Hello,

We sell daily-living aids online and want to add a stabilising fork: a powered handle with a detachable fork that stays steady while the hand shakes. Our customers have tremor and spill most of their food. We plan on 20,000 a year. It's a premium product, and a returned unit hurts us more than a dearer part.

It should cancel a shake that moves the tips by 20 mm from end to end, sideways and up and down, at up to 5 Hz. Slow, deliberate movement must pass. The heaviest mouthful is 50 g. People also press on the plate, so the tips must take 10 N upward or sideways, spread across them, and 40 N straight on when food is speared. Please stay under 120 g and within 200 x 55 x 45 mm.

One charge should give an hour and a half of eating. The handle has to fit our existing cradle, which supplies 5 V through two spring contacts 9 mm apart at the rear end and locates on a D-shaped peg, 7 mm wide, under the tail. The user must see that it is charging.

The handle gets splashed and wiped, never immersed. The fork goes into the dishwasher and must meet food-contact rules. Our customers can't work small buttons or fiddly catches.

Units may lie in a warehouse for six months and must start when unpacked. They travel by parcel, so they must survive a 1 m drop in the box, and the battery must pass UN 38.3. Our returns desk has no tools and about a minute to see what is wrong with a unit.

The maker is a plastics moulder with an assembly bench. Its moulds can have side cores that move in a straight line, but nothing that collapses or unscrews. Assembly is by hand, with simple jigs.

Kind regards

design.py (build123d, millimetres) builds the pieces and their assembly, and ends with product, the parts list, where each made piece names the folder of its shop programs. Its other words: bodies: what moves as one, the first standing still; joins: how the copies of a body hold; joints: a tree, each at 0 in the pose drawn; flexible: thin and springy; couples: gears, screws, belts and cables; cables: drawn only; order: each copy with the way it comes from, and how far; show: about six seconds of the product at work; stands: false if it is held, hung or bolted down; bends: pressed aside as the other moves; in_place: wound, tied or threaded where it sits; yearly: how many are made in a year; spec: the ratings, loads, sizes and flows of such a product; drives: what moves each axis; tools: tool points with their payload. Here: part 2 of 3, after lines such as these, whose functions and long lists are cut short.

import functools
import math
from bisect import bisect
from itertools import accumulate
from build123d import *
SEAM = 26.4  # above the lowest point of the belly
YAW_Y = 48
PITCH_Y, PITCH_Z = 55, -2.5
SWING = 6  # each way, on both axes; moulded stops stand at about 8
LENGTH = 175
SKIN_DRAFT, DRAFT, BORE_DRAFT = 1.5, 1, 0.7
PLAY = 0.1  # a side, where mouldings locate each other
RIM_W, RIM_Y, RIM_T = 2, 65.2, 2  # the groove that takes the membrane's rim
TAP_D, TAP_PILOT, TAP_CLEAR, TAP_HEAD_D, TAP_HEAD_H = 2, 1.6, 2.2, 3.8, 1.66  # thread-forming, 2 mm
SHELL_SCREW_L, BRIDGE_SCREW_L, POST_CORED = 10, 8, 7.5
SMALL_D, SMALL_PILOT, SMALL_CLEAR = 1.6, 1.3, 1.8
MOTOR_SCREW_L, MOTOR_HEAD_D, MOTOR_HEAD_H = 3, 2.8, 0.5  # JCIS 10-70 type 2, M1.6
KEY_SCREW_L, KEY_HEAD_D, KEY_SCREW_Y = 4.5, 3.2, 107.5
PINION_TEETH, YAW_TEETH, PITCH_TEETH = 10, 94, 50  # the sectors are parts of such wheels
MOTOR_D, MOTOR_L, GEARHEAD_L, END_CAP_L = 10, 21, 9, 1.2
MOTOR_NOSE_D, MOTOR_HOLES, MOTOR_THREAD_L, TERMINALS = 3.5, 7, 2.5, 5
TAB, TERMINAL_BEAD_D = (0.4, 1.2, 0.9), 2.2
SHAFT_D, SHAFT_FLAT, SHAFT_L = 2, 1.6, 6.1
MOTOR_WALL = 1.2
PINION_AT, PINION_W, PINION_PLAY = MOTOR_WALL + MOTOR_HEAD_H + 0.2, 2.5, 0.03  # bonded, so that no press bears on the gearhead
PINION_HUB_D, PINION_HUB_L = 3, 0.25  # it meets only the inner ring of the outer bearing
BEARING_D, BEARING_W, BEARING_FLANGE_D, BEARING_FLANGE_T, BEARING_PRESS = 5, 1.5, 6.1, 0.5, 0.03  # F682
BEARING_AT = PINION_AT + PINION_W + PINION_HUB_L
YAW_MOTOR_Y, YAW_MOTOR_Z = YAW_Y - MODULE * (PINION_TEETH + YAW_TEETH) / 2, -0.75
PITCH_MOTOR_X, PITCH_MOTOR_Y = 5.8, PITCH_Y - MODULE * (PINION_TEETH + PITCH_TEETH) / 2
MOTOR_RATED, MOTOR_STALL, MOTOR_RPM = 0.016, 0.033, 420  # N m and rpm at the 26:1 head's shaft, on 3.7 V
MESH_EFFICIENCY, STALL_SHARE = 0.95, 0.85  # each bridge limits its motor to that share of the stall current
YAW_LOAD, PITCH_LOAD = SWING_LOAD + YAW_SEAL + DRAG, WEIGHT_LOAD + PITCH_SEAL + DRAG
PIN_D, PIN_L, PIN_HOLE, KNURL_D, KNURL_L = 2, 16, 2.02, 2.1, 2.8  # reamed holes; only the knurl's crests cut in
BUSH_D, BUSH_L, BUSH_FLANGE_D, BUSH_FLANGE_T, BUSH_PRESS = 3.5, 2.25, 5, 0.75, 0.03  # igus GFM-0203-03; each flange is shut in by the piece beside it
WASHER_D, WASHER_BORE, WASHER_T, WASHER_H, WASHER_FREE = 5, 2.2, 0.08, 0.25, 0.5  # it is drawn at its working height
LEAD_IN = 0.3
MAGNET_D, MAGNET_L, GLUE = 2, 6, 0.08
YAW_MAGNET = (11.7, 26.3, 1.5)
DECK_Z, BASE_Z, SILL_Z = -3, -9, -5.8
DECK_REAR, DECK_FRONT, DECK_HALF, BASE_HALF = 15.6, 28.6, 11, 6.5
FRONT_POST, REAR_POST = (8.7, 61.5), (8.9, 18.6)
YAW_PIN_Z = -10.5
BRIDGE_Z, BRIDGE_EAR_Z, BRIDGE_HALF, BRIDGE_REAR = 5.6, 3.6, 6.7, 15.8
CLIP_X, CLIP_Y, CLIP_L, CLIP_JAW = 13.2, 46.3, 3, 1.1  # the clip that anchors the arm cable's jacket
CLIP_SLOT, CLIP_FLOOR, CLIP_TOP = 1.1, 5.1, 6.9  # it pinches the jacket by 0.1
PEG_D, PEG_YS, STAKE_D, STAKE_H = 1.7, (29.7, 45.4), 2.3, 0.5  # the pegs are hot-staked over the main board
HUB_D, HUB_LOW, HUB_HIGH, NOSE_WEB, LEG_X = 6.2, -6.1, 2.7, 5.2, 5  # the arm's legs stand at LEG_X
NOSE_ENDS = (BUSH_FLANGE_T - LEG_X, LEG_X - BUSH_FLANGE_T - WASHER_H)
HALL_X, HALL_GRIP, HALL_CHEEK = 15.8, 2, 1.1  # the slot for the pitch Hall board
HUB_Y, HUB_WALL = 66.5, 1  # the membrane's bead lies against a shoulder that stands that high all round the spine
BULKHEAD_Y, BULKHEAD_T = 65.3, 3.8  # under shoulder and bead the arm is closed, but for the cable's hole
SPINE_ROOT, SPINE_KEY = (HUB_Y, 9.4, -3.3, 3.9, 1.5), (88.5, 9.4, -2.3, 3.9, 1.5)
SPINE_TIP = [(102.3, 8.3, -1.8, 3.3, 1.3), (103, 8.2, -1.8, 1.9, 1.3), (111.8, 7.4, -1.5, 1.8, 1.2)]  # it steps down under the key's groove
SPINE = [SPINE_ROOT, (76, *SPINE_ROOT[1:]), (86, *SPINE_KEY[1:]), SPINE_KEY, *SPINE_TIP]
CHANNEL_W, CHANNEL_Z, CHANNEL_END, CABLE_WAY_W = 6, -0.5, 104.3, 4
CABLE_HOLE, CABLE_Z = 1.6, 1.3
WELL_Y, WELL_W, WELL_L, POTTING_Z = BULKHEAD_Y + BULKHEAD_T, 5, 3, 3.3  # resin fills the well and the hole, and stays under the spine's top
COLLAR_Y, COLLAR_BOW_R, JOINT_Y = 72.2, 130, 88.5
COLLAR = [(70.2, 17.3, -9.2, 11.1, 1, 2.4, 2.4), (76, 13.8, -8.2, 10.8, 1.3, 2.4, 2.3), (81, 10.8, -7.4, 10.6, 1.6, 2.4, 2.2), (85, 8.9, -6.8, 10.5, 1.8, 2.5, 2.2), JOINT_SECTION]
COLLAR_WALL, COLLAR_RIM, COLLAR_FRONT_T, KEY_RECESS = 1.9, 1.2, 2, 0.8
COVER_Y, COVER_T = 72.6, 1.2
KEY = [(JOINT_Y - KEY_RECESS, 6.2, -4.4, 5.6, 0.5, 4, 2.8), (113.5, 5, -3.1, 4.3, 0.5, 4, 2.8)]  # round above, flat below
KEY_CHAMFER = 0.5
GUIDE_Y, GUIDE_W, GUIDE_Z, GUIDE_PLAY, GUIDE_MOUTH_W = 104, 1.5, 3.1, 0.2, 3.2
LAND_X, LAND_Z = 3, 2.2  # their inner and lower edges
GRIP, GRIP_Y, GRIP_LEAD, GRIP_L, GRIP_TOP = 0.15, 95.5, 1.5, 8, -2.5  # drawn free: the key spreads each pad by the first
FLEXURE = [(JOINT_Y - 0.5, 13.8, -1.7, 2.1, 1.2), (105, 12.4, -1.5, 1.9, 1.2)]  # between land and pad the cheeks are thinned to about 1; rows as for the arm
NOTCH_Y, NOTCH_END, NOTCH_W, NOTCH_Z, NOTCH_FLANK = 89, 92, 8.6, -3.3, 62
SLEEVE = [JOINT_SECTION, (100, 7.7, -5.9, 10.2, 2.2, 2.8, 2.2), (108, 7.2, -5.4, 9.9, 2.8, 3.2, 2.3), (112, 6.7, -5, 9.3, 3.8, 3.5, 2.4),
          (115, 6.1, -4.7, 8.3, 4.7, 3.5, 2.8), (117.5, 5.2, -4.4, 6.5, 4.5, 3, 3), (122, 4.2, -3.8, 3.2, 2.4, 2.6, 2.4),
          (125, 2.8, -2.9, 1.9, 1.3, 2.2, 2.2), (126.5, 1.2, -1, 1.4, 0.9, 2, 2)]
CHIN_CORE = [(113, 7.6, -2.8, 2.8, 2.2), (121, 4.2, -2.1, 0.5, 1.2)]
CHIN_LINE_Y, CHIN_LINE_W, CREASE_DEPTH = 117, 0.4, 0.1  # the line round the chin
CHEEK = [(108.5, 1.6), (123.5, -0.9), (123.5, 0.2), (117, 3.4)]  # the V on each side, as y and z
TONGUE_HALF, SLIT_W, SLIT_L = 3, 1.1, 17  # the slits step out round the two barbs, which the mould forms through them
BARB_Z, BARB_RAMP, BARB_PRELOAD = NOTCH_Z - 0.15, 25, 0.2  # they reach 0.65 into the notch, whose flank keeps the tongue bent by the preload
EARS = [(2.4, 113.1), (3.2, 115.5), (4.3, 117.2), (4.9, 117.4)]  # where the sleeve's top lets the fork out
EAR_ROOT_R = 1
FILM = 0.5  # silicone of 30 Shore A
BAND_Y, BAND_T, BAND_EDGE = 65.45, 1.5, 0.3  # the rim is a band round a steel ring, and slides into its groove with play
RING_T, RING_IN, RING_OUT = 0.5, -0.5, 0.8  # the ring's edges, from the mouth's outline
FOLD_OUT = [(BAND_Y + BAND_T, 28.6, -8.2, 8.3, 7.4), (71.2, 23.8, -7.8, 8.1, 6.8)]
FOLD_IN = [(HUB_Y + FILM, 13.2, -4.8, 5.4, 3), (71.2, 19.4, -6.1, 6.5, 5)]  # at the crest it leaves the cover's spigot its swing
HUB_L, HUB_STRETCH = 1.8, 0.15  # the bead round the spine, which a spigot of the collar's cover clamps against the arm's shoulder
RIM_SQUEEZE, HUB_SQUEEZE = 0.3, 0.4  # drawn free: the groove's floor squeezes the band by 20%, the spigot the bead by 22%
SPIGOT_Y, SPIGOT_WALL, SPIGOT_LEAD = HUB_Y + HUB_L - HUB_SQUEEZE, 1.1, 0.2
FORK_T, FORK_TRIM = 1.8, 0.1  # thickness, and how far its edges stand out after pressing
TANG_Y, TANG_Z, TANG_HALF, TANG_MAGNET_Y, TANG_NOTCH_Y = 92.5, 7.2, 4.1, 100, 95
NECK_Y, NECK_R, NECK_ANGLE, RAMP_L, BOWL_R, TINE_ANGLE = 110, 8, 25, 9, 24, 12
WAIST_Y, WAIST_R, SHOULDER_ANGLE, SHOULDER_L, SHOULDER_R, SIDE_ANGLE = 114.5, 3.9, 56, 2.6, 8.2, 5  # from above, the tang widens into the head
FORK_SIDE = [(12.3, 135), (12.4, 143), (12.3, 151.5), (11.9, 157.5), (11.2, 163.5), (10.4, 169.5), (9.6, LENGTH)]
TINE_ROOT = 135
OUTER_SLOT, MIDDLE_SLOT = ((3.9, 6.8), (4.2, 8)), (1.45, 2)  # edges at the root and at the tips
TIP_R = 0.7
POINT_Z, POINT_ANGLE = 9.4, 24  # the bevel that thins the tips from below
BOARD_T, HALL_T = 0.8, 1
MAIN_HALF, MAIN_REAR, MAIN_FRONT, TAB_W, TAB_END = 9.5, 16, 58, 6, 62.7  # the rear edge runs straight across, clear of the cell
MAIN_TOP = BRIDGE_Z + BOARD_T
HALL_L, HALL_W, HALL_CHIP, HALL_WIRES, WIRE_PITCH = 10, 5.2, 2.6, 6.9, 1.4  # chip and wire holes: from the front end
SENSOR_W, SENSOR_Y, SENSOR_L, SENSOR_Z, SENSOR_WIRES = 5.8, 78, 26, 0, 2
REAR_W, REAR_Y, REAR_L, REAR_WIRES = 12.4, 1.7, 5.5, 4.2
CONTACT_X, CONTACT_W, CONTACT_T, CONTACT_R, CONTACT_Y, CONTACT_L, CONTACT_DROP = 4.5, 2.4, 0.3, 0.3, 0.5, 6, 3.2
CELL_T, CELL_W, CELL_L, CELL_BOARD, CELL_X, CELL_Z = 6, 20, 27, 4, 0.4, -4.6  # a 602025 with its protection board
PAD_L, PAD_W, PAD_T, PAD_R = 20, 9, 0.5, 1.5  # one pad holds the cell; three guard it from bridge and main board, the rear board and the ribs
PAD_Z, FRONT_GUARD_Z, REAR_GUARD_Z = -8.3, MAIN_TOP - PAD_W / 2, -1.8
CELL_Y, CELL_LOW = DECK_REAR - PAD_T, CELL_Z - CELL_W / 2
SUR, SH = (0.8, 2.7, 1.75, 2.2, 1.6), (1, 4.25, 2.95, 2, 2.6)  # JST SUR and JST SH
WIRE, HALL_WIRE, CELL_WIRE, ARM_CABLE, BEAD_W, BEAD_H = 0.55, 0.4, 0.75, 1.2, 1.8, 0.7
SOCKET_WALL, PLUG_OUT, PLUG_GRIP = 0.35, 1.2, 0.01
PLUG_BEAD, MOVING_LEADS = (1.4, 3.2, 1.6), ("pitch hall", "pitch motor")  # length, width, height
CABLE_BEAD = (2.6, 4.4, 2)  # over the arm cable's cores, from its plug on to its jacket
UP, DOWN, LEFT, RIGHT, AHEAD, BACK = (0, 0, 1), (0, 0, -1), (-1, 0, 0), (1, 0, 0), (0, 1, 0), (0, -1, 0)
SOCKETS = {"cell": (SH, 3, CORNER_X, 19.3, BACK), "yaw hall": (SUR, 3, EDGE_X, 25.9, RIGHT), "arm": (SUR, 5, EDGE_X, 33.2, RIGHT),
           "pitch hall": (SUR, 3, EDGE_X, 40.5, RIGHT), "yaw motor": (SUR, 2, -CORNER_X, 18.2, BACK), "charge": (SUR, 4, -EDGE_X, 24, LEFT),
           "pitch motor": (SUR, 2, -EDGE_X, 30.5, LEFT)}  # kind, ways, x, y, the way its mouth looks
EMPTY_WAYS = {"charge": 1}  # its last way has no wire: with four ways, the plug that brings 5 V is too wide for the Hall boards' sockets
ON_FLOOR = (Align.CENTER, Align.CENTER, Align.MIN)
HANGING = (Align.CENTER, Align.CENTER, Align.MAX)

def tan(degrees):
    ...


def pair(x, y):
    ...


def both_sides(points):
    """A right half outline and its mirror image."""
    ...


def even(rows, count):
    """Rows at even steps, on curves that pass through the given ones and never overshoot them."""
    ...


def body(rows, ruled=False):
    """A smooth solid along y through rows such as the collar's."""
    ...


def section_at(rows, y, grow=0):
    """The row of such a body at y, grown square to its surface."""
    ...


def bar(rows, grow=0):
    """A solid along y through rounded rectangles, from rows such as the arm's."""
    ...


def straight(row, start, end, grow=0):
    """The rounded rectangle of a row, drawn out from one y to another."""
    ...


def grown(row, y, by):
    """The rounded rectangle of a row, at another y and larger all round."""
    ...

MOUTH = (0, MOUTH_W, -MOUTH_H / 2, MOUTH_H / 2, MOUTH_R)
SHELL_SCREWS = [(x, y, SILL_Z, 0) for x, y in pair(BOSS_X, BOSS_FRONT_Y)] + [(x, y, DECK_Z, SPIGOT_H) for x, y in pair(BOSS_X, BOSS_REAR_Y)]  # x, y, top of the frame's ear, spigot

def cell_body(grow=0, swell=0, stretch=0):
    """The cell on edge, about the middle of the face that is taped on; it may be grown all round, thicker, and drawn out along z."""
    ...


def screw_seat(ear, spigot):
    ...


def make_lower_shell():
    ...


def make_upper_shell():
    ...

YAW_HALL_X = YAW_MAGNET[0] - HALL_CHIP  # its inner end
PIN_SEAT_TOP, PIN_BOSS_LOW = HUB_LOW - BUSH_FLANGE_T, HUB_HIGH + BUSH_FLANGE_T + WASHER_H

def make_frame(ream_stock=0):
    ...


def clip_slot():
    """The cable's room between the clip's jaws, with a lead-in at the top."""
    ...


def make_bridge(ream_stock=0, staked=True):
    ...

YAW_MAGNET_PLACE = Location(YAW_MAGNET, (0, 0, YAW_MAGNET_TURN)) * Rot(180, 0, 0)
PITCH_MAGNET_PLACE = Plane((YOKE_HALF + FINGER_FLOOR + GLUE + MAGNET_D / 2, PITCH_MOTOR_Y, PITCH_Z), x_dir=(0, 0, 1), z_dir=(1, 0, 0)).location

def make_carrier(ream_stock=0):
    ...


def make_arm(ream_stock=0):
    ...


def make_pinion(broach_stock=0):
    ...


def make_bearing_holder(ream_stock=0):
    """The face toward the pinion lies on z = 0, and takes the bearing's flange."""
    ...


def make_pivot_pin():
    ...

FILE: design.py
def pinion_bore(stock=0):
    """The gearmotor's D shaft, with room for the adhesive."""
    with BuildSketch() as face:
        Circle((SHAFT_D + PINION_PLAY - stock) / 2)
        with Locations((0, SHAFT_FLAT - (SHAFT_D - PINION_PLAY + stock) / 2)):
            Rectangle(SHAFT_D, SHAFT_D, align=(Align.CENTER, Align.MIN), mode=Mode.SUBTRACT)
    return face.sketch


@functools.cache
def make_seal_ring():
    """It stiffens the membrane's rim, so that the shells can close over it."""
    start = BAND_Y + (BAND_T - RING_T) / 2
    with BuildPart() as ring:
        add(straight(MOUTH, start, start + RING_T, RING_OUT))
        add(straight(MOUTH, RIM_Y, COVER_Y, RING_IN), mode=Mode.SUBTRACT)
    return ring.part


@functools.cache
def make_membrane():
    (start, *outer), (crest, *crown) = FOLD_OUT
    reach = RIM_W + RIM_SQUEEZE
    with BuildPart() as membrane:
        add(bar([grown(MOUTH, BAND_Y, reach - BAND_EDGE), grown(MOUTH, BAND_Y + BAND_EDGE, reach), grown(MOUTH, start - BAND_EDGE, reach), grown(MOUTH, start, reach - BAND_EDGE)]))
        add(straight(MOUTH, RIM_Y, start - FILM), mode=Mode.SUBTRACT)
        add(make_seal_ring(), mode=Mode.SUBTRACT)
        add(bar(FOLD_OUT))  # outer leg and crest
        add(bar([(start - FILM, *outer), (start, *outer), (crest - FILM, *crown)], -FILM), mode=Mode.SUBTRACT)
        add(bar([(y - FILM, *rest) for y, *rest in FOLD_IN], FILM))  # inner leg
        add(bar([*FOLD_IN[:-1], (crest - FILM, *FOLD_IN[-1][1:]), FOLD_IN[-1]]), mode=Mode.SUBTRACT)
        add(straight(SPINE_ROOT, HUB_Y, HUB_Y + HUB_L, HUB_WALL))  # bead
        add(straight(SPINE_ROOT, RIM_Y, COVER_Y + 1, -HUB_STRETCH), mode=Mode.SUBTRACT)
    return membrane.part


def collar_inside(wall, start, end):
    return body([section_at(COLLAR, start + (end - start) * k / 7, -wall) for k in range(8)])


def key_body(start, end, grow=0):
    return body([section_at(KEY, y, grow) for y in (start, end)], ruled=True)


@functools.cache
def make_collar():
    with BuildPart() as collar:
        add(body(even(COLLAR, 20)))
        with Locations((0, COLLAR_Y - COLLAR_BOW_R)):  # the rear rim follows the handle's front
            Cylinder(COLLAR_BOW_R, 2 * SEAM, mode=Mode.SUBTRACT)
        add(collar_inside(COLLAR_RIM, COLLAR[0][0], COVER_Y + COVER_T), mode=Mode.SUBTRACT)
        add(collar_inside(COLLAR_WALL, COVER_Y, JOINT_Y - COLLAR_FRONT_T), mode=Mode.SUBTRACT)
        add(straight(SPINE_KEY, COVER_Y, JOINT_Y + 1, PLAY), mode=Mode.SUBTRACT)
        add(key_body(KEY[0][0], JOINT_Y + 0.5, PLAY), mode=Mode.SUBTRACT)
    return collar.part


@functools.cache
def make_collar_cover():
    front, lean = COVER_Y + COVER_T, lambda y: (y - SPIGOT_Y) * tan(BORE_DRAFT)
    with BuildPart() as cover:
        add(body([section_at(COLLAR, y, -COLLAR_RIM - PLAY) for y in (COVER_Y, front)], ruled=True))
        add(bar([grown(SPINE_ROOT, y, PLAY + SPIGOT_WALL + lean(y)) for y in (SPIGOT_Y, COVER_Y)]))  # spigot
        add(bar([grown(SPINE_ROOT, SPIGOT_Y, PLAY + SPIGOT_LEAD), grown(SPINE_ROOT, SPIGOT_Y + SPIGOT_LEAD, PLAY),
                 grown(SPINE_ROOT, front + 1, PLAY + lean(front + 1))]), mode=Mode.SUBTRACT)
    return cover.part


KEY_SCREW_Z = section_at(KEY, KEY_SCREW_Y)[2] + 0.15


@functools.cache
def key_room():
    return bar([(KEY[0][0] - 1, *SPINE_KEY[1:]), SPINE_KEY, *SPINE_TIP[:-1], (SPINE[-1][0] + 0.3, *SPINE[-1][1:])], PLAY)


@functools.cache
def make_key():
    tip = KEY[-1][0]
    with BuildPart() as key:
        add(body([KEY[0], section_at(KEY, tip - KEY_CHAMFER), section_at(KEY, tip, -KEY_CHAMFER)], ruled=True))
        add(key_room(), mode=Mode.SUBTRACT)
        with BuildSketch(Plane.XY.offset(GUIDE_Z - GUIDE_PLAY)):  # groove for the socket's rib, flared at the tip
            half = GUIDE_W / 2 + GUIDE_PLAY
            Polygon(*both_sides([(half, GUIDE_Y - GUIDE_PLAY), (half + PLAY, tip - 3), (GUIDE_MOUTH_W / 2, tip + PLAY)]), align=None)
        extrude(amount=GUIDE_Z, taper=-DRAFT, mode=Mode.SUBTRACT)
        with BuildSketch(Plane.YZ):  # notch; a pull by hand lifts the latch over its front flank
            Polygon((NOTCH_Y, NOTCH_Z - 2), (NOTCH_END + 2 / tan(NOTCH_FLANK), NOTCH_Z - 2), (NOTCH_END, NOTCH_Z), (NOTCH_Y, NOTCH_Z), align=None)
        extrude(amount=NOTCH_W / 2, both=True, mode=Mode.SUBTRACT)
        with Locations(Location((0, KEY_SCREW_Y, KEY_SCREW_Z), (180, 0, 0))):
            Cylinder(KEY_HEAD_D / 2, 1, align=ON_FLOOR, mode=Mode.SUBTRACT)
            Cone(SMALL_CLEAR / 2, KEY_HEAD_D / 2, (KEY_HEAD_D - SMALL_CLEAR) / 2, align=HANGING, mode=Mode.SUBTRACT)
            Cylinder(SMALL_CLEAR / 2, 3, align=HANGING, mode=Mode.SUBTRACT)
    return key.part


def fork_line(above, start=TANG_Y - 1):
    """The fork from the side, in y and z: its middle, or a line that far above it."""
    with BuildLine() as line:
        tang = Line((start, TANG_Z + above), (NECK_Y, TANG_Z + above))
        neck = JernArc(tang @ 1, tang % 1, NECK_R + above, -NECK_ANGLE)
        ramp = Line(neck @ 1, neck @ 1 + (neck % 1) * RAMP_L)
        bowl = JernArc(ramp @ 1, ramp % 1, BOWL_R - above, NECK_ANGLE + TINE_ANGLE)
        Line(bowl @ 1, bowl @ 1 + (bowl % 1) * (LENGTH - TINE_ROOT + 10))
    return line.wire()


def beside_fork(above, z, half=15, start=TANG_Y - 1):
    """All that lies between that line and the height z."""
    line = fork_line(above, start)
    a, b = sorted((line @ 0, line @ 1), key=lambda p: p.X)
    with BuildPart() as solid:
        with BuildSketch(Plane.YZ):
            with BuildLine():
                add(line)
                Polyline(b, (b.X, z), (a.X, z), a)
            make_face()
        extrude(amount=half, both=True)
    return solid.part


def fork_face(grow=0):
    """The fork from above; its tang and neck may be grown a little."""
    (inner_root, outer_root), (inner_tip, outer_tip) = OUTER_SLOT
    with BuildSketch() as face:
        with BuildLine():
            Polyline((0, TANG_Y - grow), (TANG_HALF + grow, TANG_Y - grow), (TANG_HALF + grow, WAIST_Y))
            waist = JernArc((TANG_HALF + grow, WAIST_Y), (0, 1), WAIST_R - grow, -SHOULDER_ANGLE)
            slant = Line(waist @ 1, waist @ 1 + (waist % 1) * SHOULDER_L)
            shoulder = JernArc(slant @ 1, slant % 1, SHOULDER_R + grow, SHOULDER_ANGLE - SIDE_ANGLE)
            Spline(shoulder @ 1, *FORK_SIDE, tangents=(shoulder % 1, Vector(FORK_SIDE[-1]) - Vector(FORK_SIDE[-2])))
            Polyline(FORK_SIDE[-1], (outer_tip, LENGTH), (outer_root, TINE_ROOT), (inner_root, TINE_ROOT), (inner_tip, LENGTH),
                     (MIDDLE_SLOT[1], LENGTH), (MIDDLE_SLOT[0], TINE_ROOT), (0, TINE_ROOT))
            mirror(about=Plane.YZ)
        make_face()
        fillet(face.vertices().filter_by(lambda v: abs(v.X) > 1 and round(v.Y, 3) in (round(TANG_Y - grow, 3), TINE_ROOT)), 1.2)
        fillet(face.vertices().group_by(Axis.Y)[-1], TIP_R)
        with Locations(*pair(TANG_HALF + 0.7, TANG_NOTCH_Y)):  # notches that anchor the tang
            Circle(1.3 - grow, mode=Mode.SUBTRACT)
        with Locations((0, TANG_MAGNET_Y)):  # slot for the switch magnet, which lies along the reed
            RectangleRounded(MAGNET_D + 2 * GLUE, MAGNET_L + 3 * PLAY, 0.3, mode=Mode.SUBTRACT)
    return face.sketch


@functools.cache
def make_fork(grow=0):
    with BuildPart() as fork:
        with BuildSketch():
            add(fork_face(grow))
        extrude(amount=2 * TANG_Z, both=True)
        add(beside_fork(FORK_T / 2, SEAM), mode=Mode.SUBTRACT)
        add(beside_fork(-FORK_T / 2, -SEAM), mode=Mode.SUBTRACT)
        with Locations(Location((0, LENGTH, POINT_Z), (POINT_ANGLE, 0, 0))):
            Box(2 * SEAM, SEAM, SEAM, align=HANGING, mode=Mode.SUBTRACT)
    return fork.part


BARB_Y = NOTCH_END + (NOTCH_Z - BARB_Z + BARB_PRELOAD) / tan(NOTCH_FLANK)


def bearing_strips(face, x, z, side):
    """What two strips of the socket's wall add, down to the body that gives their face. They lie beyond x, and above (side = 1) or below z."""
    box = face.bounding_box()
    with BuildPart() as strips:
        with BuildSketch(Plane.XZ.offset(-box.min.Y - PLAY)), Locations(*pair(x + TANG_Z / 2, z + side * TANG_Z / 2)):
            Rectangle(TANG_Z, TANG_Z)
        extrude(amount=2 * PLAY - box.size.Y, taper=-0.5)
        add(face, mode=Mode.SUBTRACT)
    return strips.part


def lands():
    """They lie on the key's own taper, behind a lead-in."""
    rows = [section_at(KEY, JOINT_Y, 2 * LEAD_IN), section_at(KEY, JOINT_Y + 1.5), section_at(KEY, KEY[-1][0] + 0.5)]
    return bearing_strips(body(rows, ruled=True), LAND_X, LAND_Z, 1)


def grip_pads():
    """They rise on a ramp, and fade into the taper ahead."""
    rows = [section_at(KEY, GRIP_Y - GRIP_LEAD, 2 * PLAY), section_at(KEY, GRIP_Y, -GRIP), (GRIP_Y + GRIP_L, *section_at(KEY, GRIP_Y, -GRIP - GRIP_L * tan(0.5))[1:])]
    return bearing_strips(body(rows, ruled=True), TONGUE_HALF + SLIT_W + PLAY, GRIP_TOP, -1)


@functools.cache
def socket():
    """The room for the key, with a lead-in at its mouth. The guide rib, the lands, the pads and the latch's barbs stand in it."""
    end = KEY[-1][0] + 0.2
    with BuildPart() as hollow:
        add(body([section_at(KEY, JOINT_Y - 0.5, PLAY + LEAD_IN), section_at(KEY, JOINT_Y + 1, PLAY), section_at(KEY, end, PLAY)], ruled=True))
        add(lands(), mode=Mode.SUBTRACT)
        add(grip_pads(), mode=Mode.SUBTRACT)
        add(bar(FLEXURE))
        guide = (GUIDE_Y, GUIDE_W, GUIDE_Z, TANG_Z, LEAD_IN)
        add(bar([guide, grown(guide, end + 0.5, PLAY)]), mode=Mode.SUBTRACT)
        add(bar(CHIN_CORE))
        for x in (TONGUE_HALF, -TONGUE_HALF - SLIT_W):  # two rails, which run out in the taper; the slits leave their rear ends as the barbs
            with BuildSketch(Plane.YZ.offset(x)):
                Polygon((BARB_Y - 0.6 - 1.5 / tan(BARB_RAMP), BARB_Z - 1.5), (end, BARB_Z - 1.5), (end, BARB_Z), (BARB_Y - 0.6, BARB_Z), align=None)
            extrude(amount=SLIT_W, mode=Mode.SUBTRACT)
    return hollow.part


def slits(top):
    """The two slits that free the latch, from below up to a height."""
    with BuildPart() as blades:
        with BuildSketch(Plane.XY.offset(top)):
            inner, step, outer = (TONGUE_HALF + k * SLIT_W for k in range(3))
            Polygon((step, JOINT_Y - 1), (outer, JOINT_Y - 1), (outer, BARB_Y + 0.5), (step, BARB_Y + 3), (step, JOINT_Y + SLIT_L), (inner, JOINT_Y + SLIT_L),
                    (inner, BARB_Y), (step, BARB_Y), align=None)
            mirror(about=Plane.YZ)
        extrude(amount=2 * TANG_Z, dir=(0, 0, -1))
    return blades.part


@functools.cache
def fork_insert():
    """The fork as it stands in the sleeve's mould, with its magnet bedded in epoxy."""
    with BuildPart() as insert:
        add(make_fork(FORK_TRIM))
        with Locations((0, TANG_MAGNET_Y, TANG_Z)):
            Box(MAGNET_D + 0.6, MAGNET_L + 0.6, MAGNET_D)
    return insert.part


@functools.cache
def sleeve_body():
    """The sleeve without the room of the fork."""
    with BuildPart() as gap:  # between the ears
        with BuildSketch() as plan:
            with BuildLine():
                ear = Spline(*EARS)
                Polyline(ear @ 1, (2 * EARS[-1][0], EARS[-1][1]), (2 * EARS[-1][0], TINE_ROOT), (0, TINE_ROOT))
                Line((0, EARS[0][1]), ear @ 0)
                mirror(about=Plane.YZ)
            make_face()
            fillet(plan.vertices().filter_by(lambda v: abs(v.X) > 1).group_by(Axis.Y)[0], EAR_ROOT_R)
        extrude(amount=2 * TANG_Z)
        add(beside_fork(0.3, -SEAM), mode=Mode.SUBTRACT)
    with BuildPart() as creases:
        with BuildSketch(Plane.YZ):
            Polygon(*CHEEK, align=None)
            with Locations((CHIN_LINE_Y, CHEEK[0][1])):
                Rectangle(CHIN_LINE_W, 2 * TANG_Z, align=(Align.CENTER, Align.MAX))
        extrude(amount=2 * TANG_Z, both=True)
        add(body([(y, half - CREASE_DEPTH, low + CREASE_DEPTH, *rest) for y, half, low, *rest in even(SLEEVE, 24)]), mode=Mode.SUBTRACT)
    with BuildPart() as sleeve:
        add(body(even(SLEEVE, 24)))
        add(creases.part, mode=Mode.SUBTRACT)
        add(gap.part, mode=Mode.SUBTRACT)
        add(socket(), mode=Mode.SUBTRACT)
        add(slits(BARB_Z + 1), mode=Mode.SUBTRACT)
    return sleeve.part


def make_sleeve():
    with BuildPart() as sleeve:
        add(sleeve_body())
        add(fork_insert(), mode=Mode.SUBTRACT)
    return sleeve.part


def make_contact():
    """Its underside lies on z = 0, its outer face on y = 0."""
    with BuildPart() as contact:
        with BuildSketch(Plane.YZ) as side:
            Polygon((0, -CONTACT_DROP), (CONTACT_T, -CONTACT_DROP), (CONTACT_T, 0), (CONTACT_L, 0), (CONTACT_L, CONTACT_T), (0, CONTACT_T), align=None)
            fillet(side.vertices().sort_by_distance((CONTACT_T, 0))[0], CONTACT_R)
            fillet(side.vertices().sort_by_distance((0, CONTACT_T))[0], CONTACT_R + CONTACT_T)
        extrude(amount=CONTACT_W / 2, both=True)
    return contact.part


def make_cell_pad():
    with BuildPart() as pad:
        with BuildSketch():
            RectangleRounded(PAD_L, PAD_W, PAD_R)
        extrude(amount=PAD_T)
    return pad.part

def make_main_board():
    with BuildPart() as board:
        with BuildSketch() as outline:
            Polygon(*both_sides([(MAIN_HALF, MAIN_REAR), (MAIN_HALF, MAIN_FRONT), (TAB_W / 2, MAIN_FRONT), (TAB_W / 2, TAB_END)]), align=None)
            fillet(outline.vertices().filter_by(lambda v: abs(v.X) > TAB_W and v.Y > MAIN_REAR + 1), 2)
            fillet(outline.vertices().filter_by(lambda v: abs(v.X) < TAB_W or v.Y < MAIN_REAR + 1), 0.8)
            with Locations(*[(0, y) for y in PEG_YS]):
                Circle(PEG_D / 2, mode=Mode.SUBTRACT)
        extrude(amount=BOARD_T)
    return board.part


def small_board(width, length, thickness):
    """Its origin is the middle of one end; it runs along +y."""
    with BuildPart() as board:
        with BuildSketch():
            RectangleRounded(width, length, 0.5, align=(Align.CENTER, Align.MIN))
        extrude(amount=thickness)
    return board.part


def make_hall_board():
    return small_board(HALL_W, HALL_L, HALL_T)


def make_sensor_board():
    return small_board(SENSOR_W, SENSOR_L, BOARD_T)


def make_rear_board():
    return small_board(REAR_W, REAR_L, BOARD_T)


# Bought parts
def make_gearmotor():
    with BuildPart() as motor:
        Cylinder(MOTOR_D / 2, MOTOR_L - END_CAP_L, align=HANGING)
        chamfer(motor.edges().group_by(Axis.Z)[-1], 0.2)
        with Locations((0, 0, -GEARHEAD_L)):  # crimp between the head and the motor
            Torus(MOTOR_D / 2, 0.25, mode=Mode.SUBTRACT)
        Cylinder(MOTOR_NOSE_D / 2, MOTOR_WALL, align=ON_FLOOR)
        Cylinder(SHAFT_D / 2 + 0.02, GEARHEAD_L, mode=Mode.SUBTRACT)
        with Locations(*pair(MOTOR_HOLES / 2, 0)):
            Cylinder(SMALL_D / 2, MOTOR_THREAD_L, align=HANGING, mode=Mode.SUBTRACT)
        with Locations((0, 0, -3)):  # room of the last planet carrier
            Cylinder(MOTOR_D / 2 - 1.4, 1.3, align=HANGING, mode=Mode.SUBTRACT)
    return motor.part


def make_gearmotor_end_cap():
    with BuildPart() as cap:
        with Locations((0, 0, -MOTOR_L)):
            Cylinder(MOTOR_D / 2, END_CAP_L, align=ON_FLOOR)
        chamfer(cap.edges().group_by(Axis.Z)[0], 0.3)
        with Locations(*[(x, y, -MOTOR_L) for x, y in pair(TERMINALS / 2, 0)]):
            Box(*TAB, align=HANGING)
    return cap.part


def make_gearmotor_shaft():
    with BuildPart() as shaft:
        with Locations((0, 0, -3.05)):
            Cylinder(MOTOR_D / 2 - 1.5, 1.2, align=HANGING)  # last planet carrier
            Cylinder(SHAFT_D / 2, SHAFT_L + 3.05, align=ON_FLOOR)
        chamfer(shaft.edges().group_by(Axis.Z)[-1], 0.2)
        with Locations((0, SHAFT_FLAT - SHAFT_D / 2, PINION_AT)):  # the flat's end is the pinion's stop
            Box(SHAFT_D, SHAFT_D, SHAFT_L, align=(Align.CENTER, Align.MIN, Align.MIN), mode=Mode.SUBTRACT)
    return shaft.part


def make_bearing_inner():
    with BuildPart() as ring:
        Cylinder(PINION_HUB_D / 2, BEARING_W, align=ON_FLOOR)
        Cylinder(SHAFT_D / 2, BEARING_W, align=ON_FLOOR, mode=Mode.SUBTRACT)
    return ring.part


def make_bearing_outer():
    """With its balls and cage; the flange lies on z = 0."""
    with BuildPart() as ring:
        Cylinder(BEARING_D / 2, BEARING_W, align=ON_FLOOR)
        chamfer(ring.edges().group_by(Axis.Z)[-1], 0.1)
        Cylinder(BEARING_FLANGE_D / 2, BEARING_FLANGE_T, align=ON_FLOOR)
        Cylinder(PINION_HUB_D / 2 + 0.05, BEARING_W, align=ON_FLOOR, mode=Mode.SUBTRACT)
        with Locations((0, 0, 0), (0, 0, BEARING_W)):  # the cage lies back from both faces
            Cylinder(BEARING_D / 2 - 0.45, 0.4, mode=Mode.SUBTRACT)
    return ring.part


def make_bush():
    with BuildPart() as bush:
        Cylinder(BUSH_D / 2, BUSH_L, align=HANGING)
        Cylinder(BUSH_FLANGE_D / 2, BUSH_FLANGE_T, align=ON_FLOOR)
        Cylinder(PIN_D / 2 + 0.015, 3 * BUSH_L, mode=Mode.SUBTRACT)
        chamfer(bush.edges().group_by(Axis.Z)[0], 0.15)
    return bush.part


def make_spring_washer():
    """Bowed about x, at its working height."""
    bow = WASHER_H - WASHER_T
    with BuildPart() as washer:
        with BuildSketch(Plane.YZ):
            with BuildLine():
                arcs = [ThreePointArc((-WASHER_D, z + 4 * bow), (0, z), (WASHER_D, z + 4 * bow)) for z in (0, WASHER_T)]
                for end in (0, 1):
                    Line(arcs[0] @ end, arcs[1] @ end)
            make_face()
        extrude(amount=WASHER_D, both=True)
        Cylinder(WASHER_D / 2, WASHER_D, mode=Mode.INTERSECT)
        Cylinder(WASHER_BORE / 2, WASHER_D, mode=Mode.SUBTRACT)
    return washer.part


def make_magnet():
    with BuildPart() as magnet:
        Cylinder(MAGNET_D / 2, MAGNET_L, align=ON_FLOOR)
        chamfer(magnet.edges().filter_by(GeomType.CIRCLE), 0.15)
    return magnet.part


def screw(d, length, point, head):
    """A cross-recessed screw; head is its outline as (radius, z), from the shank outward and up."""
    top = head[-1][1]
    with BuildPart() as part:
        with BuildSketch(Plane.XZ):
            Polygon((0, -length), (point[0], -length), (d / 2, point[1] - length), *head, (0, top), align=None)
        revolve(axis=Axis.Z)
        with BuildSketch(Plane.XY.offset(top)):
            Rectangle(d, d / 5)
            Rectangle(d / 5, d)
        extrude(amount=-d / 3, mode=Mode.SUBTRACT)
    return part.part


def pan_head(d, head_d, head_h):
    return [(d / 2, 0), (head_d / 2, 0), (head_d / 2, 0.55 * head_h), (0.33 * head_d, head_h)]


def make_shell_screw():
    return screw(TAP_D, SHELL_SCREW_L, (0.2, 0.8 * TAP_D), pan_head(TAP_D, TAP_HEAD_D, TAP_HEAD_H))


def make_bridge_screw():
    return screw(TAP_D, BRIDGE_SCREW_L, (0.2, 0.8 * TAP_D), pan_head(TAP_D, TAP_HEAD_D, TAP_HEAD_H))


def make_motor_screw():
    return screw(SMALL_D, MOTOR_SCREW_L, (0.6, 0.2), pan_head(SMALL_D, MOTOR_HEAD_D, MOTOR_HEAD_H))


def make_key_screw():
    return screw(SMALL_D, KEY_SCREW_L, (0.4, 0.6), [(SMALL_D / 2, (SMALL_D - KEY_HEAD_D) / 2), (KEY_HEAD_D / 2, 0)])


def make_cell():
    with BuildPart() as cell:
        add(cell_body())
        chamfer(cell.faces().sort_by(Axis.X)[0].edges(), 0.4)
    return cell.part


def make_strain_relief():
    # a bead of adhesive that anchors three leads to their board
    with BuildPart() as bead:
        with BuildSketch():
            SlotCenterToCenter(2 * WIRE_PITCH, BEAD_W)
        extrude(amount=BEAD_H)
        fillet(bead.edges().group_by(Axis.Z)[-1], BEAD_H / 2)
        with GridLocations(WIRE_PITCH, 0, 3, 1):
            Cylinder(WIRE / 2, BEAD_H, align=ON_FLOOR, mode=Mode.SUBTRACT)
    return bead.part


def make_terminal_bead():
    # a bead of adhesive over a motor's solder joint, which takes the lead's bending
    with BuildPart() as bead:
        Cylinder(TERMINAL_BEAD_D / 2, TAB[2] + 0.4, align=ON_FLOOR)
        fillet(bead.edges().group_by(Axis.Z)[-1], BEAD_H)
        Box(*TAB, align=ON_FLOOR, mode=Mode.SUBTRACT)
    return bead.part


def make_plug_bead():
    # a bead of adhesive behind a plug whose leads move, which keeps the bending off the crimps
    length, width, height = PLUG_BEAD
    with BuildPart() as bead:
        with BuildSketch(Plane.YZ):
            SlotOverall(width, height)
        extrude(amount=length)
        fillet(bead.faces().sort_by(Axis.X)[-1].edges(), 0.4)
        with BuildSketch(Plane.YZ):
            SlotCenterToCenter(2 * SUR[0], WIRE)
        extrude(amount=length, mode=Mode.SUBTRACT)
    return bead.part


def make_cable_bead():
    # a bead of adhesive that beds the arm cable's five cores, from the plug on to the jacket
    length, width, height = CABLE_BEAD
    with BuildPart() as bead:
        for x, across in ((0, width), (length, height + 0.4)):
            with BuildSketch(Plane.YZ.offset(x)):
                SlotOverall(across, height)
        loft(ruled=True)
        with BuildSketch(Plane.YZ):
            Circle(ARM_CABLE / 2)
        extrude(amount=length, mode=Mode.SUBTRACT)
    return bead.part


def make_clip_bead():
    # a bead of adhesive that locks the arm cable in the bridge's clip
    with BuildPart() as bead:
        with Locations((CLIP_X, CLIP_Y, CLIP_TOP)):
            Box(CLIP_SLOT + CLIP_JAW, CLIP_L, BEAD_H / 2, align=ON_FLOOR)
        fillet(bead.edges().group_by(Axis.Z)[-1], LEAD_IN)
        add(clip_slot().split(Plane.XY.offset(CLIP_FLOOR + ARM_CABLE)))
    return bead.part


def make_potting():
    # resin that seals and anchors the arm cable in the bulkhead
    with BuildPart() as resin:
        with BuildSketch(Plane.XY.offset(CHANNEL_Z)), Locations((0, WELL_Y)):
            Rectangle(WELL_W, WELL_L, align=(Align.CENTER, Align.MIN))
        extrude(amount=POTTING_Z - CHANNEL_Z, taper=-BORE_DRAFT)
        with Locations(Location((0, WELL_Y, CABLE_Z), (90, 0, 0))):
            Cylinder(CABLE_HOLE / 2, BULKHEAD_T - PLAY, align=ON_FLOOR)
            Cylinder(ARM_CABLE / 2, 2 * (BULKHEAD_T + WELL_L), mode=Mode.SUBTRACT)
    return resin.part


def plug_body(kind, ways, grow=0):
    """A keyed plug as it sits in its socket, whose mouth looks along +x."""
    pitch, depth, height, _, mouth = kind
    with BuildPart() as plug:
        with BuildSketch(Plane.YZ.offset(mouth - depth + 2 * SOCKET_WALL)), Locations((0, height / 2)):
            Rectangle(pitch * (ways + 0.5) + 2 * grow, height - 2 * SOCKET_WALL + 2 * grow)
            with Locations((0, SOCKET_WALL)):  # key ribs, on its upper half only
                Rectangle(pitch * (ways + 0.5) + 0.7 + 2 * grow, height - 4 * SOCKET_WALL + 2 * grow)
        extrude(amount=depth - 2 * SOCKET_WALL + PLUG_OUT)
    return plug.part


def make_socket(kind, ways):
    pitch, depth, height, beyond, mouth = kind
    with BuildPart() as part:
        with Locations((mouth, 0, 0)):
            Box(depth, pitch * ways + beyond, height, align=(Align.MAX, Align.CENTER, Align.MIN))
        add(plug_body(kind, ways, -PLUG_GRIP), mode=Mode.SUBTRACT)
    return part.part


def socket_place(name):
    _, _, x, y, way = SOCKETS[name]
    return Plane((x, y, MAIN_TOP), x_dir=way, z_dir=UP).location


def plug_back(name):
    """The middle of the face where a plug's wires leave it, along +x."""
    _, _, height, _, mouth = SOCKETS[name][0]
    return socket_place(name) * Pos(mouth + PLUG_OUT, 0, height / 2)


if __name__ == "__main__":
    up = Pos(0, 0, SEAM)
    yaw_drive = up * Pos(0, YAW_MOTOR_Y, YAW_MOTOR_Z)
    pitch_drive = up * Location((PITCH_MOTOR_X, PITCH_MOTOR_Y, PITCH_Z), (0, 90, 0))
    drives = (yaw_drive, pitch_drive)
    pitch_axis = up * Location((0, PITCH_Y, PITCH_Z), (0, 90, 0))
    pitch_hall = up * Plane((HALL_X, PITCH_MOTOR_Y + HALL_CHIP, PITCH_Z), x_dir=(0, 0, 1), z_dir=(1, 0, 0)).location
    flip, along_x = Rot(180, 0, 0), Location((-MAGNET_L / 2, 0, 0), (0, 90, 0))
    gearmotor, end_cap, shaft, pinion = make_gearmotor(), make_gearmotor_end_cap(), make_gearmotor_shaft(), make_pinion()
    bush, pin, magnet, hall_board, contact = make_bush(), make_pivot_pin(), make_magnet(), make_hall_board(), make_contact()
    shell_screw, bridge_screw, motor_screw, cell_pad = make_shell_screw(), make_bridge_screw(), make_motor_screw(), make_cell_pad()
    inner_ring, outer_ring, holder = make_bearing_inner(), make_bearing_outer(), make_bearing_holder()
    bead, plug_bead, washer = make_terminal_bead(), make_plug_bead(), make_spring_washer()
    sized = lambda kind, ways: [up * socket_place(name) for name, entry in SOCKETS.items() if entry[:2] == (kind, ways)]
    assembly = Compound(children=[
        up * make_lower_shell(),  # Lower shell-1
        up * make_upper_shell(),  # Upper shell-1
        up * make_frame(),  # Frame-1
        up * make_bridge(),  # Bridge-1
        up * make_carrier(),  # Carrier-1
        up * make_arm(),  # Arm-1
        up * make_membrane(),  # Membrane-1
        up * make_seal_ring(),  # Seal ring-1
        up * make_potting(),  # Potting-1
        up * make_collar_cover(),  # Collar cover-1
        up * make_collar(),  # Collar-1
        up * make_key(),  # Key-1
        up * make_sleeve(),  # Sleeve-1
        up * make_fork(),  # Fork-1
        *[place * gearmotor for place in drives],  # Gearmotor
        *[place * end_cap for place in drives],  # Gearmotor end cap
        *[place * shaft for place in drives],  # Gearmotor shaft
        *[place * Pos(0, 0, PINION_AT) * pinion for place in drives],  # Pinion
        *[place * Pos(0, 0, BEARING_AT) * inner_ring for place in drives],  # Bearing inner ring
        *[place * Pos(0, 0, BEARING_AT) * outer_ring for place in drives],  # Bearing outer ring
        *[place * Pos(0, 0, BEARING_AT) * holder for place in drives],  # Bearing holder
        *[place * Pos(x, y, MOTOR_WALL) * motor_screw for place in drives for x, y in pair(MOTOR_HOLES / 2, 0)],  # Motor screw
        up * Pos(0, YAW_Y, YAW_PIN_Z) * pin,  # Pivot pin-1
        pitch_axis * Pos(0, 0, -PIN_L / 2) * pin,  # Pivot pin-2
        up * Pos(0, YAW_Y, HUB_HIGH) * bush,  # Bush-1
        up * Pos(0, YAW_Y, HUB_LOW) * flip * bush,  # Bush-2
        pitch_axis * Pos(0, 0, NOSE_ENDS[1]) * bush,  # Bush-3
        pitch_axis * Pos(0, 0, NOSE_ENDS[0]) * flip * bush,  # Bush-4
        up * Pos(0, YAW_Y, PIN_BOSS_LOW - WASHER_H) * washer,  # Spring washer-1
        pitch_axis * Pos(0, 0, LEG_X - WASHER_H) * washer,  # Spring washer-2
        up * YAW_MAGNET_PLACE * along_x * magnet,  # Magnet-1
        up * PITCH_MAGNET_PLACE * along_x * magnet,  # Magnet-2
        up * Location((0, TANG_MAGNET_Y, TANG_Z), (0, 0, 90)) * along_x * magnet,  # Magnet-3
        up * Pos(0, 0, BRIDGE_Z) * make_main_board(),  # Main board-1
        up * Location((YAW_HALL_X, YAW_MAGNET[1], DECK_Z), (0, 0, -90)) * hall_board,  # Hall board-1
        pitch_hall * hall_board,  # Hall board-2
        pitch_hall * Pos(0, HALL_WIRES, HALL_T) * make_strain_relief(),  # Strain relief-1
        *[pitch_drive * Pos(x, y, -MOTOR_L) * flip * bead for x, y in pair(TERMINALS / 2, 0)],  # Terminal bead
        up * Pos(0, SENSOR_Y, SENSOR_Z) * make_sensor_board(),  # Sensor board-1
        up * Pos(0, REAR_Y, -BOARD_T) * make_rear_board(),  # Rear board-1
        *[up * Pos(x, y, 0) * contact for x, y in pair(CONTACT_X, CONTACT_Y)],  # Charging contact
        up * Location((0, DECK_REAR, PAD_Z), (90, 0, 0)) * cell_pad,  # Cell pad-1
        up * Location((0, CELL_Y - CELL_T, REAR_GUARD_Z), (90, 0, 0)) * cell_pad,  # Cell pad-2
        up * Pos(0, CELL_Y - CELL_T / 2, CELL_LOW - PAD_T) * cell_pad,  # Cell pad-3
        up * Location((0, DECK_REAR, FRONT_GUARD_Z), (90, 0, 0)) * cell_pad,  # Cell pad-4
        up * Pos(CELL_X, CELL_Y, CELL_Z) * make_cell(),  # Cell-1
        *[place * make_socket(SH, 3) for place in sized(SH, 3)],  # Cell socket
        *[place * make_socket(SUR, 2) for place in sized(SUR, 2)],  # Motor socket
        *[place * make_socket(SUR, 3) for place in sized(SUR, 3)],  # Signal socket
        *[place * make_socket(SUR, 4) for place in sized(SUR, 4)],  # Charge socket
        *[place * make_socket(SUR, 5) for place in sized(SUR, 5)],  # Arm socket
        *[place * plug_body(SH, 3) for place in sized(SH, 3)],  # Cell plug
        *[place * plug_body(SUR, 2) for place in sized(SUR, 2)],  # Motor plug
        *[place * plug_body(SUR, 3) for place in sized(SUR, 3)],  # Signal plug
        *[place * plug_body(SUR, 4) for place in sized(SUR, 4)],  # Charge plug
        *[place * plug_body(SUR, 5) for place in sized(SUR, 5)],  # Arm plug
        *[up * plug_back(name) * plug_bead for name in MOVING_LEADS],  # Plug bead
        up * plug_back("arm") * make_cable_bead(),  # Cable bead-1
        up * make_clip_bead(),  # Clip bead-1
        *[up * Pos(x, y, screw_seat(ear, spigot)) * flip * shell_screw for x, y, ear, spigot in SHELL_SCREWS],  # Shell screw
        *[up * Pos(x, y, z) * bridge_screw for post, z in ((FRONT_POST, BRIDGE_Z), (REAR_POST, BRIDGE_EAR_Z)) for x, y in pair(*post)],  # Bridge screw
        up * Pos(0, KEY_SCREW_Y, KEY_SCREW_Z) * flip * make_key_screw(),  # Key screw-1
    ])


def leads(d, colours, start, socket_name):
    """Wires from their terminals to a plug. start(k) is where wire k, counted from the middle, begins, as (body, x, y, z, direction)."""
    wires, (beside, *way) = [], WAYS[socket_name]
    bead = CABLE_BEAD[0] if socket_name == "arm" else PLUG_BEAD[0] * (socket_name in MOVING_LEADS)
    for n, colour in enumerate(colours):
        k = n - (len(colours) - 1) / 2
        shift = Vector(beside).normalized() * k * (d + 0.25)
        stops = [start(k), *((stop[0], *Vector(stop[1:4]) + shift, *stop[4:]) for stop in way), plug_end(socket_name, k, bead)]
        if bead:  # on through the bead
            stops.append(plug_end(socket_name, k))
        points = [Vector(stop[1:4]) for stop in stops]
        legs = [b - a for a, b in zip(points, points[1:])]
        headings = [Vector(stop[4]) if stop[4:] else sum((leg / leg.length ** 2 for leg in legs[i - 1:i + 1]), Vector()) for i, stop in enumerate(stops)]
        wires.append({"d": d, "finish": colour + " plastic", "through": [
            [stop[0], [round(v, 2) for v in point + Vector(0, 0, SEAM)], [round(v, 2) for v in heading.normalized()]]
            for stop, point, heading in zip(stops, points, headings)]})
    return wires


def plug_end(name, k, before=0):
    """Where wire k, counted from the middle, enters a plug, or a place that far before it."""
    kind, _, x, _, way = SOCKETS[name]
    across = (k + EMPTY_WAYS.get(name, 0) / 2) * math.copysign(kind[0], x)
    return ("handle", *(plug_back(name) * Pos(before, across, 0)).position, -Vector(way))


def copies(piece, *numbers):
    return [f"{piece}-{n}" for n in numbers]


def put(names, way, travel):
    return {"put": [names] if isinstance(names, str) else names, "from": list(way), "travel": travel}


def mount_motor(n, axis):
    back = [-v for v in axis]
    return [put([f"Gearmotor-{n}", f"Gearmotor end cap-{n}", f"Gearmotor shaft-{n}"], back, 35),
            put(copies("Motor screw", 2 * n - 1, 2 * n), axis, 15), put(f"Pinion-{n}", axis, 15)]


def held_bearing(n, axis):
    """The outer bearing of a drive, pressed into its holder."""
    rings = [f"Bearing inner ring-{n}", f"Bearing outer ring-{n}"]
    return {"group": f"outer bearing {n}", "steps": [{"put": [f"Bearing holder-{n}"]}, put(rings, [-v for v in axis], 5)]}


def drive(joint, n, teeth, load):
    """Its speed is the one that it reaches under that load."""
    ratio = teeth / PINION_TEETH
    peak = MOTOR_STALL * STALL_SHARE * ratio * MESH_EFFICIENCY
    return {"joint": joint, "by": [f"Gearmotor-{n}", f"Gearmotor shaft-{n}"], "rated": round(MOTOR_RATED * ratio * MESH_EFFICIENCY, 3),
            "peak": round(peak, 3), "speed": round(MOTOR_RPM * 6 / ratio * (1 - load / peak)), "brake": False}


def made(folder, material, finish, **more):
    return {"folder": folder, "material": material, "finish": finish, **more}


def thread(male, d, pitch, x, start, end):
    return {"male": male, "d": d, "pitch": pitch, "from": [x, 0, start], "to": [x, 0, end]}


GEARMOTOR = "coreless planetary gear motor 10 x 21, 3.7 V, 26:1, 420 rpm, 0.5 A at stall, output in ball bearings for 7 N radial"
BEARING = f"flanged ball bearing F682, {SHAFT_D} x {BEARING_D} x {BEARING_W}, flange {BEARING_FLANGE_D} x {BEARING_FLANGE_T}, greased"
CONNECTORS = {"Cell": ("JST SH", 3, 1), "Motor": ("JST SUR", 2, 2), "Signal": ("JST SUR", 3, 2), "Charge": ("JST SUR", 4, 1), "Arm": ("JST SUR", 5, 1)}  # series, ways, count
SOCKET_COPIES = [f"{name} socket-{n + 1}" for name, (_, _, count) in CONNECTORS.items() for n in range(count)]
PLUG_COPIES = [name.replace("socket", "plug") for name in SOCKET_COPIES]
FOOD, TIPS = (0, PITCH_Y + 90, SEAM + 3.4), (0, LENGTH, SEAM + POINT_Z)  # where it lies on the tines, and where they stab
H, C, A = "handle", "carrier", "arm"
WAYS = {  # each bundle of leads: the way its wires lie side by side, then its middle as (body, x, y, z), with a direction where it is held; z counts from the seam
    "cell": [(0, 1, 0), (H, 16.5, 12.8, 0), (H, 14.3, 12.9, 5.2), (H, 9.7, 11.5, 7.1), (H, 7.9, 12.4, 7.6)],
    "yaw motor": [(0, 1, 0), (H, -8.4, 21.1, -21.9), (H, -11.6, 17.1, -14), (H, -14.9, 15.4, -2.9), (H, -14.4, 11.9, 4.9), (H, -9, 11, 7.2)],
    "pitch motor": [(1, 1, 0), (C, -16.5, 33.2, -4.3), (C, -16.3, 30.9, -5.1), (H, -15.9, 23.9, -3.7), (H, -16.9, 28, 3.9)],  # a slack loop runs back along the left side
    "yaw hall": [(0, 1, 1), (H, 18.6, 25.3, -6.8), (H, 20.1, 24.7, -2.4), (H, 15.8, 25.9, 4.4)],
    "pitch hall": [(0, 0, -1), (C, 19.8, 41.2, -0.3), (C, 20, 43.6, -0.1), (C, 18.3, 51.3, 2.6), (H, 15.9, 47, 5.4), (H, 14.7, 43.2, 7.4)],  # a slack loop lies beside the yaw axis
    "charge": [(0, 0, 1), (H, -3.2, 6, 4.5), (H, -11.6, 7.2, 2.4), (H, -16.8, 12.7, -0.3), (H, -18.8, 20.7, 2.7), (H, -15.1, 23.7, 6.6)],
    "arm": [(0, 0, 1), *((A, 0, y, CABLE_Z, BACK) for y in (WELL_Y + WELL_L, 63)),
            (A, 1.6, 58.7, 1), (A, 3, 57.6, 0.9), (C, 10.1, 55.5, 2.2), (C, 11.6, 54.5, 3.3),  # a slack loop over the yoke
            *((H, CLIP_X, CLIP_Y + end * CLIP_L / 2, CLIP_FLOOR + ARM_CABLE / 2, BACK) for end in (1, -1)),
            (H, 14.6, 41.6, 5.5, (1.1, -1, -0.1)), (H, 16.9, 37.3, 6.1, (0, -1, 0.3)), (H, 15.7, 34.5, 7, (-1, -1, 0.3))],  # behind the clip it lies still
}

product = {
    "name": "Stabilising eating utensil with fork",
    "yearly": 20000,
    "pieces": {
        "Lower shell": made("lower_shell", "PC-ABS", "white plastic"),
        "Upper shell": made("upper_shell", "PC", "#a4a6ac clear"),
        "Frame": made("frame", "PA6-GF30", "#dcdcd6 plastic"),
        "Bridge": made("bridge", "PA6-GF30", "#dcdcd6 plastic", set=True),
        "Carrier": made("carrier", "PA6-GF30", "#e8e8e2 plastic"),
        "Arm": made("arm", "PA6-GF30", "#e8e8e2 plastic"),
        "Pinion": made("pinion", "stainless steel 304", "stainless steel"),
        "Pivot pin": made("pivot_pin", "stainless steel 420", "stainless steel"),
        "Bearing holder": made("bearing_holder", "PA6-GF30", "#e8e8e2 plastic"),
        "Membrane": made("membrane", "silicone", "#8e9092 rubber"),
        "Seal ring": made("seal_ring", "stainless steel 304", "stainless steel"),
        "Collar cover": made("collar_cover", "PC-ABS", "white plastic"),
        "Collar": made("collar", "PC-ABS", "white plastic"),
        "Key": made("key", "PC-ABS", "white plastic"),
        "Sleeve": made("sleeve", "PP", "white plastic"),
        "Fork": made("fork", "stainless steel 304", "polished stainless steel"),
        "Charging contact": made("charging_contact", "brass C260", "gold"),
        "Cell pad": made("cell_pad", "foam", "white foam"),
        "Main board": made("main_board", "FR4", "green"),
        "Hall board": made("hall_board", "FR4", "green"),
        "Sensor board": made("sensor_board", "FR4", "green"),
        "Rear board": made("rear_board", "FR4", "green"),
        "Gearmotor": {"bought": GEARMOTOR, "material": "steel", "finish": "nickel", "grams": 5.9,
                      "threads": [thread(False, SMALL_D, 0.35, x, 0, -MOTOR_THREAD_L) for x, _ in pair(MOTOR_HOLES / 2, 0)]},
        "Gearmotor end cap": {"bought": GEARMOTOR, "material": "PA6", "finish": "black plastic", "grams": 0.15},
        "Gearmotor shaft": {"bought": GEARMOTOR, "material": "steel", "finish": "steel", "grams": 0.45},
        **{f"Bearing {ring} ring": {"bought": BEARING, "material": "stainless steel 420", "finish": "steel", "grams": grams} for ring, grams in (("inner", 0.04), ("outer", 0.15))},
        "Cell": {"bought": "lithium polymer pouch cell 602025, 3.7 V, 250 mAh, 5 C, 6 x 20 x 27 with protection board and thermistor", "material": "cell in aluminium foil", "finish": "aluminium", "grams": 6},
        "Bush": {"bought": "flanged plain bearing igus GFM-0203-03, 2 x 3.5 x 3, flange 5 x 0.75", "material": "iglidur G bearing plastic", "finish": "dark grey plastic", "grams": 0.04},
        "Spring washer": {"bought": f"curved spring washer {WASHER_BORE} x {WASHER_D} x {WASHER_T}, free height {WASHER_FREE}, 2 N at {WASHER_H}", "material": "stainless spring steel 301",
                          "finish": "stainless steel", "grams": 0.01, "flexible": True},
        "Magnet": {"bought": "MAGNET 2x6", "material": "neodymium N42SH", "finish": "nickel"},  # magnetised along its length; the grade bears moulding and dishwasher
        **{name: {"bought": f"UV-cured wire-tacking adhesive, {dose}", "material": "acrylic resin", "finish": "#d8c9a0 plastic", "grams": 0.01}
           for name, dose in (("Strain relief", "one bead"), ("Terminal bead", "one drop"), ("Plug bead", "one dab"), ("Cable bead", "two dabs"), ("Clip bead", "one spot"))},
        "Potting": {"bought": "two-part epoxy potting compound, thixotropic, one shot", "material": "epoxy resin", "finish": "black plastic", "grams": 0.07},
        "Shell screw": {"bought": "TAPPING 2x10", "material": "stainless steel 304", "finish": "stainless steel"},
        "Bridge screw": {"bought": "TAPPING 2x8", "material": "stainless steel 304", "finish": "stainless steel"},
        "Motor screw": {"bought": f"low pan head screw JCIS 10-70 type 2, M{SMALL_D} x {MOTOR_SCREW_L}, cross recess", "material": "stainless steel 304", "finish": "stainless steel", "grams": 0.06,
                        "threads": [thread(True, SMALL_D, 0.35, 0, 0, -MOTOR_SCREW_L)]},  # with a locking patch on the thread
        "Key screw": {"bought": f"countersunk thread-forming screw {SMALL_D} x {KEY_SCREW_L}, cross recess", "material": "stainless steel 304", "finish": "stainless steel", "grams": 0.09,
                      "threads": [thread(True, SMALL_D, -0.64, 0, (SMALL_D - KEY_HEAD_D) / 2, -KEY_SCREW_L)]},
        **{f"{name} {part}": {"bought": f"{series if part == 'socket' else series.replace('SUR', 'SUH')} {part}, {ways} ways, keyed", "material": "PA6", "finish": finish, "grams": round(ways * (0.04 if name == "Cell" else 0.015), 2)}
           for name, (series, ways, _) in CONNECTORS.items() for part, finish in (("socket", "black plastic"), ("plug", "dark grey plastic"))},
    },
    "bodies": {
        "handle": ["Lower shell-1"],
        "carrier": ["Carrier-1", *copies("Bush", 1, 2, 3, 4), "Gearmotor-2", "Gearmotor end cap-2", *copies("Motor screw", 3, 4), "Magnet-1", "Hall board-2", "Strain relief-1",
                    *copies("Terminal bead", 1, 2), "Bearing holder-2", "Bearing outer ring-2"],
        "arm": ["Arm-1", "Pivot pin-2", "Spring washer-2", "Magnet-2", "Sensor board-1", "Potting-1", "Collar cover-1", "Collar-1", "Key-1", "Key screw-1", "Sleeve-1", "Fork-1", "Magnet-3"],
        "yaw rotor": ["Gearmotor shaft-1", "Pinion-1", "Bearing inner ring-1"],
        "pitch rotor": ["Gearmotor shaft-2", "Pinion-2", "Bearing inner ring-2"],
    },
    "joins": [
        *[[f"Pinion-{n}", f"Gearmotor shaft-{n}", "glue"] for n in (1, 2)],  # the flat carries the torque
        *[[f"Bearing inner ring-{n}", f"Gearmotor shaft-{n}", "glue"] for n in (1, 2)], *[[f"Bearing outer ring-{n}", f"Bearing holder-{n}", "press"] for n in (1, 2)],
        ["Bearing holder-1", "Bridge-1", "glue"], ["Bearing holder-2", "Carrier-1", "glue"],  # a gap-filling adhesive, round the rim
        *[[name, "Carrier-1", "press"] for name in copies("Bush", 1, 2, 3, 4)],
        ["Pivot pin-1", "Frame-1", "press"], ["Pivot pin-2", "Arm-1", "press"],
        ["Magnet-1", "Carrier-1", "glue"], ["Magnet-2", "Arm-1", "glue"], ["Magnet-3", "Fork-1", "glue"],
        ["Hall board-1", "Frame-1", "glue"], ["Hall board-2", "Carrier-1", "glue"], ["Sensor board-1", "Arm-1", "glue"], ["Rear board-1", "Lower shell-1", "glue"],
        *[[name, "Rear board-1", "solder"] for name in copies("Charging contact", 1, 2)],
        ["Bridge-1", "Main board-1", "stake"], *[[name, "Main board-1", "solder"] for name in SOCKET_COPIES],
        *[[plug, name, "press"] for plug, name in zip(PLUG_COPIES, SOCKET_COPIES)],
        ["Strain relief-1", "Hall board-2", "glue"], *[[name, "Gearmotor end cap-2", "glue"] for name in copies("Terminal bead", 1, 2)],
        ["Plug bead-1", "Signal plug-2", "glue"], ["Plug bead-2", "Motor plug-2", "glue"],
        ["Cable bead-1", "Arm plug-1", "glue"], ["Clip bead-1", "Bridge-1", "glue"], ["Potting-1", "Arm-1", "glue"],
        ["Cell pad-1", "Frame-1", "glue"], *[[name, "Cell-1", "glue"] for name in copies("Cell pad", 1, 2, 3, 4)],  # self-adhesive foam
        ["Upper shell-1", "Lower shell-1", "glue"],  # a bead of sealant runs from the membrane's rim round the seam and over the contacts; the handle is wiped, not immersed
        ["Key-1", "Arm-1", "glue"],  # the adhesive fills the key's play on the spine, and seals the hole of its screw
        ["Collar cover-1", "Collar-1", "glue"], ["Key-1", "Collar-1", "glue"],
        ["Sleeve-1", "Fork-1", "overmould"], ["Sleeve-1", "Magnet-3", "overmould"], ["Sleeve-1", "Key-1", "snap"],  # the attachment pulls off by hand, at about 18 N
    ],
    "joints": [
        {"name": "yaw", "type": "hinge", "on": "handle", "moves": "carrier", "at": [0, YAW_Y, SEAM + PITCH_Z], "axis": UP, "range": [-SWING, SWING]},
        {"name": "pitch", "type": "hinge", "on": "carrier", "moves": "arm", "at": [0, PITCH_Y, SEAM + PITCH_Z], "axis": RIGHT, "range": [-SWING, SWING]},
        {"name": "yaw motor", "type": "hinge", "on": "handle", "moves": "yaw rotor", "at": [0, YAW_MOTOR_Y, SEAM + YAW_MOTOR_Z], "axis": UP},
        {"name": "pitch motor", "type": "hinge", "on": "carrier", "moves": "pitch rotor", "at": [PITCH_MOTOR_X, PITCH_MOTOR_Y, SEAM + PITCH_Z], "axis": RIGHT},
    ],
    "couples": [
        {"follows": "yaw motor", "drive": "yaw", "ratio": -YAW_TEETH / PINION_TEETH, "between": ["Pinion-1", "Carrier-1"]},
        {"follows": "pitch motor", "drive": "pitch", "ratio": -PITCH_TEETH / PINION_TEETH, "between": ["Pinion-2", "Arm-1"]},
    ],
    "drives": [drive("yaw", 1, YAW_TEETH, YAW_LOAD), drive("pitch", 2, PITCH_TEETH, PITCH_LOAD)],
    "tools": [{"on": "Fork-1", "at": FOOD, "payload_kg": 0.05}],
    "bends": [["Membrane-1", name] for name in ("Arm-1", "Collar cover-1")],  # its bead is clamped between the two and goes with them, and the fold flexes
